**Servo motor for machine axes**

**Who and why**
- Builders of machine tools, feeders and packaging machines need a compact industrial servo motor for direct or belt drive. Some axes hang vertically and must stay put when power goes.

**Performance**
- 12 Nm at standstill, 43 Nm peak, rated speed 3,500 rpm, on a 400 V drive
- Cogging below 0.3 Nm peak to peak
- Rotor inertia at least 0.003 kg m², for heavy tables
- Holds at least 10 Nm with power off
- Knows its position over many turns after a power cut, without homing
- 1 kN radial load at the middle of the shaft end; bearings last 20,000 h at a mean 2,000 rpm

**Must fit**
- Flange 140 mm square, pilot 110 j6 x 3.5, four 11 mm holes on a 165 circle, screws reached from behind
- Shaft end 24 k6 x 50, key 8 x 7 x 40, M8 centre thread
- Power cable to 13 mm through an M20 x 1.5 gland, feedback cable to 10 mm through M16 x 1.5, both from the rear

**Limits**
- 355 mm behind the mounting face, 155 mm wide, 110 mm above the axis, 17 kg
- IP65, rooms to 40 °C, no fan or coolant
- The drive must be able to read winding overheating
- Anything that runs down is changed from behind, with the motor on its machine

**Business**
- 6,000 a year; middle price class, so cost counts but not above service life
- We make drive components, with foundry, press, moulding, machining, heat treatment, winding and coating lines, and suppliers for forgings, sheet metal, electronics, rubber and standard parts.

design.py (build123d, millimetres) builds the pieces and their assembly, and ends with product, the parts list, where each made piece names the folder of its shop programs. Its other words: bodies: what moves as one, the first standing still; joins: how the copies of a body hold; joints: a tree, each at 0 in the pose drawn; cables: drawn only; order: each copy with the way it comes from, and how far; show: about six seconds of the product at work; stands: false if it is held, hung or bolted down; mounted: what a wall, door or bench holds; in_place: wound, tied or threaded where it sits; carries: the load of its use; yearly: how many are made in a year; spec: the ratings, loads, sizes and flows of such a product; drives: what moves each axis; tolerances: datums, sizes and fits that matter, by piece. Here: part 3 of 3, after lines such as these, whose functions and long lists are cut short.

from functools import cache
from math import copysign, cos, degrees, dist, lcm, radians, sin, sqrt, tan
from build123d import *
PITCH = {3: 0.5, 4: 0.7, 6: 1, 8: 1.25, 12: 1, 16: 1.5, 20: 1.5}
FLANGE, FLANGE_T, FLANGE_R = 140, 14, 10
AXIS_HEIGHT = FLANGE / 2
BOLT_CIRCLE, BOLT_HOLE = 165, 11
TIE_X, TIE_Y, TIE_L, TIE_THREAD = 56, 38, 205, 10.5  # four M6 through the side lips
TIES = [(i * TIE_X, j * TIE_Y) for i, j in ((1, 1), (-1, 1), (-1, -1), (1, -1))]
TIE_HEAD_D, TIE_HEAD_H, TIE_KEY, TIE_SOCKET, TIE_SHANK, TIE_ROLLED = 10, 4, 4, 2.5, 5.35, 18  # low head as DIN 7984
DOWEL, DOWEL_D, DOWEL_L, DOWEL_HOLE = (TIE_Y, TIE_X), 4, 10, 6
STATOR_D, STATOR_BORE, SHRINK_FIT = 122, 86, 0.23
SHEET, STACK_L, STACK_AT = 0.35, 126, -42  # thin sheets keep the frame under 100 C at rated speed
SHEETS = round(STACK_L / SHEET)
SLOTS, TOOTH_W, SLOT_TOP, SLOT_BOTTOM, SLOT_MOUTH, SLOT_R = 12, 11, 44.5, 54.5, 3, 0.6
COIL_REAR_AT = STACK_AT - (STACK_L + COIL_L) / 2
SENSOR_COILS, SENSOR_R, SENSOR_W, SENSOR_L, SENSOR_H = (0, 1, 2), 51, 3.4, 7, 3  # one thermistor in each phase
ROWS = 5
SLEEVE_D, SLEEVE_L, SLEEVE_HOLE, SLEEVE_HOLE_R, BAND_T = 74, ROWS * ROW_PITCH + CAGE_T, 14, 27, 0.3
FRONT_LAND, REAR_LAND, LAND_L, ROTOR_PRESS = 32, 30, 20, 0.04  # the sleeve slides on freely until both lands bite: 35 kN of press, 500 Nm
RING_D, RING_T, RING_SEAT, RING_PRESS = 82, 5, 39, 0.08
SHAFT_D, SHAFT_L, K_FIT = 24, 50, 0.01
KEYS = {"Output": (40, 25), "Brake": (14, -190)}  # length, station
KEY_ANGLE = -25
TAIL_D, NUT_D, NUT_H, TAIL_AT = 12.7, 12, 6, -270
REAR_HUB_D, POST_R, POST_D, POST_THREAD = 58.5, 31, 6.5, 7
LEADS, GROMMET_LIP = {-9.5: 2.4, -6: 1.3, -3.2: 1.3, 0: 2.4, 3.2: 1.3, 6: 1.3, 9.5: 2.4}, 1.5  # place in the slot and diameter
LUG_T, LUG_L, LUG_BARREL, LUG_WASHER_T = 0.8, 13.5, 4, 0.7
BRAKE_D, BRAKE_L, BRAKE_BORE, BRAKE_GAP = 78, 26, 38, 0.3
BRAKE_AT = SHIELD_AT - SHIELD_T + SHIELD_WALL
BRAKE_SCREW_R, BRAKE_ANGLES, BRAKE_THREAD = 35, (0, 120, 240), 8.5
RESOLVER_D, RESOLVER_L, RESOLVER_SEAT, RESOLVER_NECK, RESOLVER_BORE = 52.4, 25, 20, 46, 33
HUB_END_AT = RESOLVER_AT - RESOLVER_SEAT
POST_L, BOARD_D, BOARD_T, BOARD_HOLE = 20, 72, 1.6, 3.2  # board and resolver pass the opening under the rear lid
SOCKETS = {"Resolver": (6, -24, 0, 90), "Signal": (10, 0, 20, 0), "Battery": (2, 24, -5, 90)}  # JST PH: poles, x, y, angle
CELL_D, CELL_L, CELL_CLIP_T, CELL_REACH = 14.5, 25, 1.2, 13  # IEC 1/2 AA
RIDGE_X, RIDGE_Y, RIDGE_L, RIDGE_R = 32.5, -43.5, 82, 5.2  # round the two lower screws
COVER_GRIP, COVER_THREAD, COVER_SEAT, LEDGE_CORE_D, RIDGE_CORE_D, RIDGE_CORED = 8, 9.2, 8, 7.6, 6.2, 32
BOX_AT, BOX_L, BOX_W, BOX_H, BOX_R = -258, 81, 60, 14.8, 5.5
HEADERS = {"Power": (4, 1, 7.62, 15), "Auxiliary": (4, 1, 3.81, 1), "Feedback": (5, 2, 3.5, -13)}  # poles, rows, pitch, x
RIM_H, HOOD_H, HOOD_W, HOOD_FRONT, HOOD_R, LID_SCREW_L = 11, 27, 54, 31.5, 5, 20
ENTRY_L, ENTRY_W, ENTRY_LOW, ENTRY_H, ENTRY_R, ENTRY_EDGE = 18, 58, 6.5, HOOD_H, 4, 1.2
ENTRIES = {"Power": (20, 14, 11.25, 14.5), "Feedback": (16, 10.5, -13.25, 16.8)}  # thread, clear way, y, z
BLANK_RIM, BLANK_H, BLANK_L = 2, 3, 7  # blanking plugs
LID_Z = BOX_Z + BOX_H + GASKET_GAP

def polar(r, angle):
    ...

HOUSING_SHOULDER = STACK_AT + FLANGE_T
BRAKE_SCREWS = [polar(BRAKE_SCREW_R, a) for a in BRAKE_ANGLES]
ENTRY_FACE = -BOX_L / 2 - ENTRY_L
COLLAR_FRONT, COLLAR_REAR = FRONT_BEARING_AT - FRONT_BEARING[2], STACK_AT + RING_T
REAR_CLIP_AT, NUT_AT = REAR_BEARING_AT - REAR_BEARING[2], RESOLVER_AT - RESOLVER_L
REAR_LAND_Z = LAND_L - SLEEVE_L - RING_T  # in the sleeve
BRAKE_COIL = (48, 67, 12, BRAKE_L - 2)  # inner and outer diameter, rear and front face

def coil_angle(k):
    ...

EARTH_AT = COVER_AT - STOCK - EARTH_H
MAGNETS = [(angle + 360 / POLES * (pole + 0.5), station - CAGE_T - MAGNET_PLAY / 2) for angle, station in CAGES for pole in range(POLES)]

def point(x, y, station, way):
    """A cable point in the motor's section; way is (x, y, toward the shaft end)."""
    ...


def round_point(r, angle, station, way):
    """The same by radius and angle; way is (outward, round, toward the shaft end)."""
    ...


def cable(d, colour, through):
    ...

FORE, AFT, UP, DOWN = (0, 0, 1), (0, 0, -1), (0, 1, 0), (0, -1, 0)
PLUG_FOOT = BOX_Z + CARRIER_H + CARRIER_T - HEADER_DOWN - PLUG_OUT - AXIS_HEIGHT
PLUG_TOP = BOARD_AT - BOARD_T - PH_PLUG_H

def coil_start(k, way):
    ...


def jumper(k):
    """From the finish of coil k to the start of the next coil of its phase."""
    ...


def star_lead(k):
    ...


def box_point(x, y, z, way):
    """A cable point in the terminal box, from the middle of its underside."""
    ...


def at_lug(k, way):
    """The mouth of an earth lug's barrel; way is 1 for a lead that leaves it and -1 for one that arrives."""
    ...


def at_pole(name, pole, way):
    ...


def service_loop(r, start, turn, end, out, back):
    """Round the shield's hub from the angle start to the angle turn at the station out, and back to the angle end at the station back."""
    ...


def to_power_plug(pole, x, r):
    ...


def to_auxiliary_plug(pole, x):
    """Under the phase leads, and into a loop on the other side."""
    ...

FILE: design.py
def at_sensor(k, side, way):
    """One end of the thermistor on the coil k; way is 1 for a lead that runs with the coils' count and -1 for one that runs against it."""
    return round_point(SENSOR_R, coil_angle(k) + side * degrees(SENSOR_L / 2 / SENSOR_R), COIL_REAR_AT - SENSOR_H / 2, (0, way, 0))


def from_sensor(k, side):
    """From the outer end of the chain of thermistors, back over its coil toward the shield's slot."""
    a = coil_angle(k)
    return [at_sensor(k, side, side), round_point(SENSOR_R - 3.5, a + side * 11, COIL_REAR_AT - 8, AFT), round_point(SENSOR_R - 2, a - side * 9, COIL_REAR_AT - 21, (0, -side, -0.5))]


PHASES = ((2, 1, -9.5, 40.5, "brown"), (1, 2, 0, 43.1, "black"), (0, 3, 9.5, 45.7, "grey"))  # first coil, pole, place in the slot, radius of the loop, colour

# Rails from the drive, whose cabinet holds the fuses, and whose emergency stop brakes the shaft, drops the 24 V and then cuts the phases:
#   U, V, W  400 to 480 V inverter, amplitudes of 10.5 A at standstill and 40 A at most: power header, 1.5 mm2 leads, four coils in series each, star splice
#   PE       power header pole 1, twin crimp: a 1.5 mm2 lead to the earth screw on the rear shield, another to that of the box, and on from there to that of the lid
#   24 V     0.7 A from the drive's brake output: auxiliary header poles 2 and 3, brake coil with its varistor
#   sensor   the drive's thermistor input: auxiliary header poles 1 and 4, double-insulated leads, three thermistors in series, one on each phase
#   8 V      50 mA with data and resolver excitation: feedback header, ten-core lead, feedback board, six-core lead, resolver
# The 3.6 V lithium cell keeps the turn counter alive: two leads to the feedback board, where a diode and 1 kohm keep it from being charged or shorted
# Each lead from the shield lies in a loop round the hub, so that its plug comes 60 mm and more out of the box
cables = [
    *[cable(LEADS[x], colour, [coil_start(k, AFT), *to_power_plug(pole, x, r)]) for k, pole, x, r, colour in PHASES],
    *[cable(1.8, "white", jumper(k)) for k in range(SLOTS - 3)],
    *[cable(1.8, "white", star_lead(k)) for k in range(SLOTS - 3, SLOTS)],
    cable(2.4, "green", [at_pole("Power", 0, DOWN), *service_loop(45.7, 128, 222, 220, -246, EARTH_AT - LUG_BARREL / 2)[:-1], at_lug(0, -1)]),
    cable(2.4, "green", [at_pole("Power", 0, DOWN), point(-13, 47.5, -252, AFT), point(-13.5, 47, -270, AFT), box_point(-22.5, -14, 2, (-0.25, 0, 1)), at_lug(1, -1)]),
    cable(2.4, "green", [at_lug(1, 1), box_point(-23.5, -16, 17, (0.6, -0.7, 0.4)), box_point(-11, -20.5, 19, (1, 0, 0)), box_point(15.5, -20.5, 18.5, (1, 0, 0)), box_point(23, -19.8, 26, (0, 0.1, 1)),
                         box_point(15.5, -19, 33.5, (-1, 0, 0)), at_lug(2, -1)]),
    *[cable(LEADS[x], colour, [point(x, sqrt((BRAKE_D / 2) ** 2 - x ** 2), BRAKE_AT + BRAKE_COIL[2] + 2, (0, 1, -0.7)), *to_auxiliary_plug(pole, x)]) for pole, x, colour in ((1, -3.2, "red"), (2, 3.2, "blue"))],
    *[cable(LEADS[x], "yellow", [*from_sensor(k, side), *to_auxiliary_plug(pole, x)]) for k, side, pole, x in ((SENSOR_COILS[-1], 1, 0, -6), (SENSOR_COILS[0], -1, 3, 6))],
    *[cable(1.3, "yellow", [at_sensor(a, 1, 1), at_sensor(b, -1, 1)]) for a, b in zip(SENSOR_COILS, SENSOR_COILS[1:])],
    cable(3.6, "grey", [point(0, PLUG_FOOT, BOX_AT + HEADERS["Feedback"][3], DOWN), point(0, 43.5, PLUG_TOP, AFT), point(0, 31.75, PLUG_TOP - 11.75, DOWN), point(0, SOCKETS["Signal"][2], PLUG_TOP, FORE)]),
    cable(2.8, "black", [point(RESOLVER_NECK / 2, 0, HUB_END_AT - 2.7, (1, 0, 0)), point(43, 0, HUB_END_AT - 15, AFT), point(43, 0, PLUG_TOP, AFT),
                         point(33.5, 0, PLUG_TOP - 9.5, (-1, 0, 0)), point(-SOCKETS["Resolver"][1], 0, PLUG_TOP, FORE)]),
    cable(1.0, "red", [point(-CELL_L / 2, CELL_REACH - POST_R, PLUG_TOP - 0.5, (-1, 0, 0)), point(-21, -12, PLUG_TOP - 7, (-0.4, 1, -0.2)), point(-SOCKETS["Battery"][1], SOCKETS["Battery"][2] - 1, PLUG_TOP, FORE)]),
    cable(1.0, "black", [point(CELL_L / 2, CELL_REACH - POST_R, PLUG_TOP - 0.5, (1, 0, 0)), point(18, -11, PLUG_TOP - 3, UP), point(10, -4, PLUG_TOP - 6, (-1, 0, 0)),
                         point(-17, -4, PLUG_TOP - 7, (-1, 0, 0)), point(-SOCKETS["Battery"][1], SOCKETS["Battery"][2] + 1, PLUG_TOP, FORE)]),
]


# ---------------------------------------------------------------- product

def copies(name, count):
    return [f"{name}-{k + 1}" for k in range(count)]


def made(name, material, finish, **more):
    return {name: {"folder": name.lower().replace(" ", "_"), "material": material, "finish": finish, **more}}


def bought(name, what, material, finish, grams=None, **more):
    return {name: {"bought": what, "material": material, "finish": finish, **({"grams": grams} if grams else {}), **more}}


def thread(d, start, end, male=False):
    return {"male": male, "d": d, "pitch": PITCH[d], "from": list(start), "to": list(end)}


def fit(d, z, size):
    """The band of the round face that has the diameter d at the level z."""
    return {"at": [d / 2, 0, z], "size": size}


def put(names, way, travel):
    return {"put": [names] if isinstance(names, str) else names, "from": list(way), "travel": travel}


def outward(angle):
    return (0, *polar(1, angle))


BLACK, CAST = "#38393c paint", "aluminium A380"
FRONT, REAR, ABOVE, BELOW = (1, 0, 0), (-1, 0, 0), (0, 0, 1), (0, 0, -1)
BRAKE = "magnet body of a permanent-magnet holding brake 11 Nm, 24 V 0.7 A, with varistor"
RESOLVER = "frameless brushless resolver size 21, 7 V 10 kHz"

FRONT_6206 = "ball bearing 6206-2Z C3, 30 x 62 x 16"
REAR_6204 = "ball bearing 6204-2Z C3, 20 x 47 x 14"
CONNECTORS = {"Power": "4-pole 7.62 mm, 630 V 41 A", "Auxiliary": "4-pole 3.81 mm, 160 V 8 A", "Feedback": "10-pole 3.5 mm, 160 V 8 A"}
LAMINATIONS, COILS, LINERS, WEDGES, MAGNET_COPIES = copies("Lamination", SHEETS), copies("Coil", SLOTS), copies("Slot liner", SLOTS), copies("Slot wedge", SLOTS), copies("Magnet", len(MAGNETS))
CAGE_COPIES, SENSORS = copies("Magnet cage", ROWS), copies("Thermistor", len(SENSOR_COILS))

product = {
    "name": "AC servo motor, 140 mm flange, 12 Nm, with holding brake and resolver",
    "yearly": 6000,
    "pieces": {
        **made("Housing", "aluminium 6063-T6", BLACK),
        **made("Flange", CAST, "aluminium", threads=[thread(6, (*p, -FLANGE_T), (*p, TIE_THREAD - FLANGE_T)) for p in TIES]),
        **made("Rear shield", CAST, BLACK),
        **made("Rear cover", CAST, BLACK),
        **made("Rear lid", CAST, BLACK),
        **made("Terminal box", CAST, BLACK),
        **made("Box lid", CAST, BLACK),
        **made("Box gasket", "rubber FKM", "black rubber"),
        **made("Lid gasket", "rubber FKM", "black rubber"),
        **made("Rating plate", "PET", "silver plastic"),
        **made("Terminal carrier", "PA6-GF30 V0", "grey plastic"),
        **made("Lamination", "electrical steel M270-35A", "steel"),
        **made("End insulator", "PPS-GF40", "#e6dcc0 plastic"),
        **made("Slot liner", "PET", "white plastic", flexible=True),
        **made("Slot wedge", "PPS-GF40", "#e6dcc0 plastic"),
        **made("Lead grommet", "silicone", "#a8452f rubber"),
        **made("Shaft", "steel C45", "steel", threads=[thread(NUT_D, (0, 0, NUT_AT - 1), (0, 0, TAIL_AT), True)]),
        **made("Rotor sleeve", "steel C45", "steel"),
        **made("Balance ring", "aluminium 6061-T6", "aluminium"),
        **made("Magnet cage", "PPS-GF40", "#e6dcc0 plastic"),
        **made("Brake spacer", "free-cutting steel 11SMnPb30", "steel"),
        **made("Resolver spacer", "free-cutting steel 11SMnPb30", "steel"),
        **made("Tie screw", "bolt steel 23MnB4", "blackened steel", threads=[thread(6, (0, 0, TIE_ROLLED - TIE_L), (0, 0, -TIE_L), True)]),
        **made("Feedback board", "FR4", "green plastic"),
        # Only the wire and the banding tape are bought; coils and band are wound in place and drawn as solids
        **bought("Coil", "enamelled copper winding wire 2 x 0.85 mm, grade 2, class F, 24 turns", "copper", "copper", 76),
        **bought("Thermistor", "PTC thermistor DIN 44082, 120 C, one bead of a triple, sleeved for reinforced insulation, 4 kV", "epoxy", "blue plastic"),
        **bought("Star splice", "insulated closed-end crimp splice 6 mm2", "copper", "white plastic", 1),
        **bought("Magnet", "NdFeB arc magnet N38SH, R37 x 4.7 x 24, 38 degrees", "NdFeB", "nickel", 22),
        **bought("Rotor band", "glass-fibre banding tape in epoxy, 0.3 mm", "glass fibre", "#d9c98f plastic", 18),
        **{f"{name} key": {"bought": f"parallel key DIN 6885 A 8 x 7 x {length}", "material": "steel C45", "finish": "steel"} for name, (length, _) in KEYS.items()},
        **bought("Front bearing inner ring", FRONT_6206, "bearing steel 100Cr6", "steel", 65),
        **bought("Front bearing outer ring", FRONT_6206, "bearing steel 100Cr6", "steel", 135),
        **bought("Rear bearing inner ring", REAR_6204, "bearing steel 100Cr6", "steel", 34),
        **bought("Rear bearing outer ring", REAR_6204, "bearing steel 100Cr6", "steel", 72),
        **bought("Front retaining ring", "circlip DIN 471 30 x 1.5", "spring steel", "blackened steel", flexible=True),
        **bought("Bore retaining ring", "bevelled circlip for a bore, 47 x 1.75, 15 degrees", "spring steel", "blackened steel", flexible=True),
        **bought("Wave spring", "bearing preload wave spring for a 62 bore, free height 5, 300 N at 3", "spring steel", "steel", flexible=True),
        **bought("Shaft seal", "radial shaft seal DIN 3760 A 30 x 52 x 7", "rubber FKM", "#2b2624 rubber", 14),
        **bought("Flange O-ring", "ORING 117x1.5", "rubber FKM", "black rubber"),
        **bought("Housing O-ring", "ORING 120x1.5", "rubber FKM", "black rubber"),
        **bought("Cover O-ring", "ORING 96x1.5", "rubber FKM", "black rubber"),
        **bought("Rear lid O-ring", "ORING 73x1.5", "rubber FKM", "black rubber"),
        **bought("Brake body", BRAKE, "steel", "zinc steel", 290, threads=[thread(4, (*p, 0), (*p, BRAKE_THREAD)) for p in BRAKE_SCREWS]),
        **bought("Brake inner pole", BRAKE, "steel", "zinc steel", 115),
        **bought("Brake magnet", BRAKE, "NdFeB", "dark grey", 25),
        **bought("Brake coil", BRAKE, "copper", "copper", 85),
        **bought("Brake armature", "armature with keyed hub for the 11 Nm holding brake, supplied loose", "steel", "steel", 185),
        **bought("Brake shim", "shim ring DIN 988 20 x 28 x 0.5", "steel", "steel"),
        **bought("Resolver stator", RESOLVER, "steel", "#5d6b4a paint", 150),
        **bought("Resolver rotor", RESOLVER, "steel", "copper", 80),
        **bought("Resolver clamp", "servo mount clamp M3", "stainless steel 304", "stainless steel"),
        **bought("Board post", "hexagon spacer M3 x 20, male and female", "brass C360", "brass", threads=[thread(3, (0, 0, 0), (0, 0, -6), True), thread(3, (0, 0, POST_L), (0, 0, POST_L - 8))]),
        **{f"{name} socket": {"bought": f"JST PH socket B{poles}B-PH-K", "material": "PA6", "finish": "white plastic"} for name, (poles, *_) in SOCKETS.items()},
        **{f"{name} plug": {"bought": f"JST PH plug PHR-{poles}", "material": "PA6", "finish": "white plastic"} for name, (poles, *_) in SOCKETS.items()},
        **{f"{name} header": {"bought": f"snap-in feed-through header, {rating}", "material": "PA6", "finish": "green plastic"} for name, rating in CONNECTORS.items()},
        **{f"{name} plug": {"bought": f"keyed latching crimp plug, {rating}", "material": "PA6", "finish": "green plastic"} for name, rating in CONNECTORS.items()},
        # At rated speed in a 40 C room the frame reaches about 100 C, so the cell and the board's parts are 125 C grades
        **bought("Battery", "high-temperature lithium cell ER14250 3.6 V 0.8 Ah, to 125 C, with leads", "steel", "purple plastic", 10),
        **bought("Battery clip", "nylon P-clip 14.3 mm, sprung open by the cell", "PA6", "white plastic"),
        **{name: {"bought": f"blanking plug M{d} x 1.5 with sealing lip, IP68", "material": "PA6", "finish": "black plastic", "threads": [thread(d, (0, 0, 0), (0, 0, -BLANK_L), True)]}
           for name, d in (("Blanking plug", ENTRIES["Feedback"][0]), ("Power blanking plug", ENTRIES["Power"][0]))},
        **bought("Earth lug", "crimp ring terminal M4, for one or two leads of 1.5 mm2", "copper", "tin"),
        **bought("Earth washer", "serrated lock washer DIN 6798 A 4.3", "spring steel", "zinc steel"),
        **bought("Warning sign", "self-adhesive hot-surface sign ISO 7010 W017, 50 mm, for 120 C", "PET", "yellow plastic"),
        "Dowel": {"bought": f"ISO2338 {DOWEL_D}x{DOWEL_L}"},
        # The nut and all screws but the earth screws go in with a medium thread locker; the nut takes 15 Nm, the tie screws 4 Nm, the M4 screws 1.5 Nm
        "Resolver nut": {"bought": "ISO4035 M12x1"},
        "Cover screw": {"bought": f"ISO4762 M4x{RIDGE_L + COVER_GRIP}", "finish": "blackened steel"},
        "Brake screw": {"bought": "ISO4762 M4x12"},
        "Box screw": {"bought": "ISO4762 M4x10"},
        "Earth screw": {"bought": "ISO4762 M4x8"},
        "Clip screw": {"bought": "ISO4762 M3x10"},
        **{f"{name} screw": {"bought": "ISO4762 M3x8"} for name in ("Clamp", "Board", "Rear lid", "Carrier")},
        "Lid screw": {"bought": f"ISO7380 M4x{LID_SCREW_L}", "finish": "blackened steel"},
    },
    "bodies": {
        "frame": ["Housing-1"],
        "rotor": ["Shaft-1", "Output key-1", "Brake key-1", "Rotor sleeve-1", *copies("Balance ring", 2), *CAGE_COPIES, *MAGNET_COPIES, "Rotor band-1", "Front bearing inner ring-1",
                  "Rear bearing inner ring-1", "Front retaining ring-1", "Brake armature-1", "Brake spacer-1", "Brake shim-1", "Resolver spacer-1", "Resolver rotor-1", "Resolver nut-1"],
    },
    "joins": [
        # The stack is TIG welded along its three grooves and shrunk into the housing; the resin dip bonds winding and insulation
        *[[a, b, "weld"] for a, b in zip(LAMINATIONS, LAMINATIONS[1:])],
        *[[sheet, "Housing-1", "press"] for sheet in LAMINATIONS],
        ["End insulator-1", LAMINATIONS[0], "glue"], ["End insulator-2", LAMINATIONS[-1], "glue"],
        *[[coil, "End insulator-2", "tie"] for coil in COILS],
        *[[piece, coil, "glue"] for liner, wedge, coil in zip(LINERS, WEDGES, COILS) for piece in (liner, wedge)],
        *[[sensor, COILS[k], "glue"] for sensor, k in zip(SENSORS, SENSOR_COILS)], ["Star splice-1", "End insulator-2", "glue"],
        *[[f"{name} key-1", "Shaft-1", "press"] for name in KEYS],
        *[[piece, "Shaft-1", "press"] for piece in ("Rotor sleeve-1", "Brake armature-1", "Front bearing inner ring-1", "Rear bearing inner ring-1")],
        *[[piece, "Rotor sleeve-1", "glue"] for piece in CAGE_COPIES + MAGNET_COPIES],
        *[[ring, "Rotor sleeve-1", "press"] for ring in copies("Balance ring", 2)],
        *[["Rotor band-1", magnet, "glue"] for magnet in MAGNET_COPIES],
        ["Front retaining ring-1", "Shaft-1", "snap"],
        ["Bore retaining ring-1", "Rear shield-1", "snap"],
        ["Brake coil-1", "Brake body-1", "glue"],
        ["Lead grommet-1", "Rear shield-1", "glue"],
        ["Shaft seal-1", "Flange-1", "press"],
        *[[pin, "Housing-1", "press"] for pin in copies("Dowel", 2)],
        *[[f"{name} socket-1", "Feedback board-1", "solder"] for name in SOCKETS],
        *[[f"{name} header-1", "Terminal carrier-1", "snap"] for name in HEADERS],
        *[[f"{name} plug-1", f"{name} socket-1", "press"] for name in SOCKETS],
        *[[f"{name} plug-1", f"{name} header-1", "press"] for name in HEADERS],
        ["Battery-1", "Battery clip-1", "clamp"],
        ["Rating plate-1", "Housing-1", "glue"],
        ["Warning sign-1", "Rear lid-1", "glue"],
    ],
    # The fits that hold by friction alone are drawn at the middle of their bands
    "tolerances": {
        "Shaft": {"features": [fit(FRONT_LAND + ROTOR_PRESS, COLLAR_REAR - LAND_L / 2, "js6"), fit(REAR_LAND + ROTOR_PRESS, STACK_AT + REAR_LAND_Z - LAND_L / 2, "js6")]},
        "Rotor sleeve": {"features": [fit(FRONT_LAND, RING_T - LAND_L / 2, "JS7"), fit(REAR_LAND, REAR_LAND_Z - LAND_L / 2, "JS7"),
                                      *[fit(RING_SEAT + RING_PRESS, z, "js7") for z in (RING_T / 2, -SLEEVE_L - RING_T / 2)]]},
        "Balance ring": {"features": [fit(RING_SEAT, -RING_T / 2, "JS7")]},
        "Housing": {"features": [fit(STATOR_D, HOUSING_SHOULDER - STACK_L / 2, "JS7")]},
        "Lamination": {"features": [fit(STATOR_D + SHRINK_FIT, SHEET / 2, [-0.055, 0.055])]},
    },
    "joints": [{"name": "shaft", "type": "hinge", "on": "frame", "moves": "rotor", "at": [0, 0, AXIS_HEIGHT], "axis": [1, 0, 0]}],
    # 96 turns a phase x 0.866 x 0.957 for the skew x 2.4 mWb a pole link 0.19 Wb: 1.15 Nm an ampere peak, and 3500 rpm on a 400 V drive.
    "drives": [{"joint": "shaft", "by": ["Coil-1", "Magnet-1"], "rated": 12, "peak": 43, "speed": 3500 * 6, "brake": True}],
    "cables": cables,
    "order": [
        {"group": "stator", "steps": [
            {"put": LAMINATIONS[:1]},
            *[put(sheet, REAR, 2) for sheet in LAMINATIONS[1:]],
            put("End insulator-1", FRONT, 15), put("End insulator-2", REAR, 15), put(LINERS, REAR, 143),
            {"put": COILS, "in_place": "wound"},
            put(WEDGES, REAR, 151), put([*SENSORS, "Star splice-1"], REAR, 15)]},
        # The brake's body and the wedged bearing stand in the shield before it meets the rotor, so that the shim is chosen from two depths as measured
        {"group": "shield", "steps": [
            {"put": ["Rear shield-1"]}, put("Housing O-ring-1", FRONT, 15), put("Cover O-ring-1", REAR, 45),
            put(["Rear bearing inner ring-1", "Rear bearing outer ring-1"], REAR, 45), put("Bore retaining ring-1", REAR, 30),
            put(["Brake body-1", "Brake magnet-1", "Brake inner pole-1", "Brake coil-1"], FRONT, 25), put(copies("Brake screw", 3), REAR, 60)]},
        # A jig sets the first cage by the sleeve's holes. The magnets go in unmagnetised, and the banded rotor is magnetised and balanced.
        # The shield goes on by its bearing's inner ring; a feeler gauge then proves the brake's gap, with the rotor standing on that bearing as the wave spring will press it
        {"group": "rotor", "steps": [
            {"put": ["Shaft-1"]},
            put("Rotor sleeve-1", REAR, 240), put("Balance ring-1", FRONT, 100), *[put(name, REAR, 235) for name in CAGE_COPIES],
            *[put(name, outward(angle), 15) for name, (angle, _) in zip(MAGNET_COPIES, MAGNETS)],
            put("Balance ring-2", REAR, 110), {"put": ["Rotor band-1"], "in_place": "wound"},
            put(["Front bearing inner ring-1", "Front bearing outer ring-1"], FRONT, 90), put("Front retaining ring-1", FRONT, 75),
            put("Brake key-1", outward(KEY_ANGLE), 40), put("Brake armature-1", REAR, 100), put("Brake spacer-1", REAR, 80), put("Brake shim-1", REAR, 60), put("@shield", REAR, 90)]},
        {"group": "flange", "steps": [{"put": ["Flange-1"]}, put("Flange O-ring-1", REAR, 25)]},
        {"group": "board", "steps": [{"put": ["Feedback board-1"]}, put([f"{name} socket-1" for name in SOCKETS], REAR, 10)]},
        {"group": "cell", "steps": [{"put": ["Battery clip-1"]}, put("Battery-1", (0, 1, 0), 25)]},
        # The leads pass the shield's slot with their contacts on, and then take their plugs; these meet the headers above the box, and the loops go back in as the carrier comes down
        {"group": "terminals", "steps": [{"put": ["Terminal carrier-1"]}, put([f"{name} header-1" for name in HEADERS], ABOVE, 20), put([f"{name} plug-1" for name in HEADERS], BELOW, 15)]},
        {"put": ["Housing-1"]},
        put("@stator", REAR, 180), put("Dowel-1", FRONT, 15), put("Dowel-2", REAR, 15),
        put("@rotor", REAR, 260), put("Wave spring-1", FRONT, 75), put("@flange", FRONT, 90), put(copies("Tie screw", 4), REAR, 215), put("Shaft seal-1", FRONT, 65),
        put("Lead grommet-1", REAR, 50), put("Earth lug-1", REAR, 50), put("Earth washer-1", REAR, 50), put("Earth screw-1", REAR, 55),
        put("Resolver spacer-1", REAR, 45), put(["Resolver stator-1", "Resolver rotor-1"], REAR, 40), put("Resolver nut-1", REAR, 15), put(copies("Resolver clamp", 3), REAR, 20), put(copies("Clamp screw", 3), REAR, 25),
        put(copies("Board post", 3), REAR, 25), put("@board", REAR, 15), put(copies("Board screw", 2), REAR, 20), put("@cell", REAR, 15), put("Clip screw-1", REAR, 25),
        put("Resolver plug-1", REAR, 20), put("Battery plug-1", REAR, 20),
        put("Rear cover-1", REAR, 90), put(copies("Cover screw", 4), REAR, 100),
        put("Box gasket-1", ABOVE, 20), put("Terminal box-1", ABOVE, 25), put(copies("Box screw", 4), ABOVE, 30),
        put("Earth lug-2", ABOVE, 15), put("Earth washer-2", ABOVE, 15), put("Earth screw-2", ABOVE, 20),
        put("@terminals", ABOVE, 25), put(copies("Carrier screw", 4), ABOVE, 25), put("Signal plug-1", REAR, 35),
        {"group": "rear lid", "steps": [{"put": ["Rear lid-1"]}, put("Rear lid O-ring-1", FRONT, 10)]},
        put("@rear lid", REAR, 15), put(copies("Rear lid screw", 4), REAR, 15),
        {"group": "box lid", "steps": [{"put": ["Box lid-1"]}, put("Earth lug-3", BELOW, 25), put("Earth washer-3", BELOW, 25), put("Earth screw-3", BELOW, 30)]},
        put("Lid gasket-1", ABOVE, 20), put("@box lid", ABOVE, 25), put(copies("Lid screw", 4), ABOVE, 40), put(["Blanking plug-1", "Power blanking plug-1"], REAR, 15),
        put("Output key-1", outward(KEY_ANGLE), 15), put("Rating plate-1", (0, 1, 0), 10), put("Warning sign-1", REAR, 10),
    ],
    "show": [{"move": {"shaft": 90}, "seconds": 0.8}, {"move": {"shaft": 180}, "seconds": 0.8}, {"move": {"shaft": 900}, "seconds": 2.4, "steady": True}, {"move": {"shaft": 0}, "seconds": 2}],
    "carries": [{"on": ["Shaft-1"], "newtons": 1000}],
    "stands": False,
    "mounted": ["Flange-1"],
    "spec": {"size": [SHAFT_L - BOX_AT - ENTRY_FACE + BLANK_H, FLANGE, LID_Z + ENTRY_H], "grams": 14600, "mates": [["Flange-1", f"PCD {BOLT_CIRCLE}"]], "volts": 400, "ip": 65,
             "loads": [{"on": "Shaft-1", "newtons": 1000, "way": [0, 0, -1], "at": [SHAFT_L / 2, 0, AXIS_HEIGHT + SHAFT_D / 2]}, {"joint": "shaft", "newton_metres": 43}]},
}
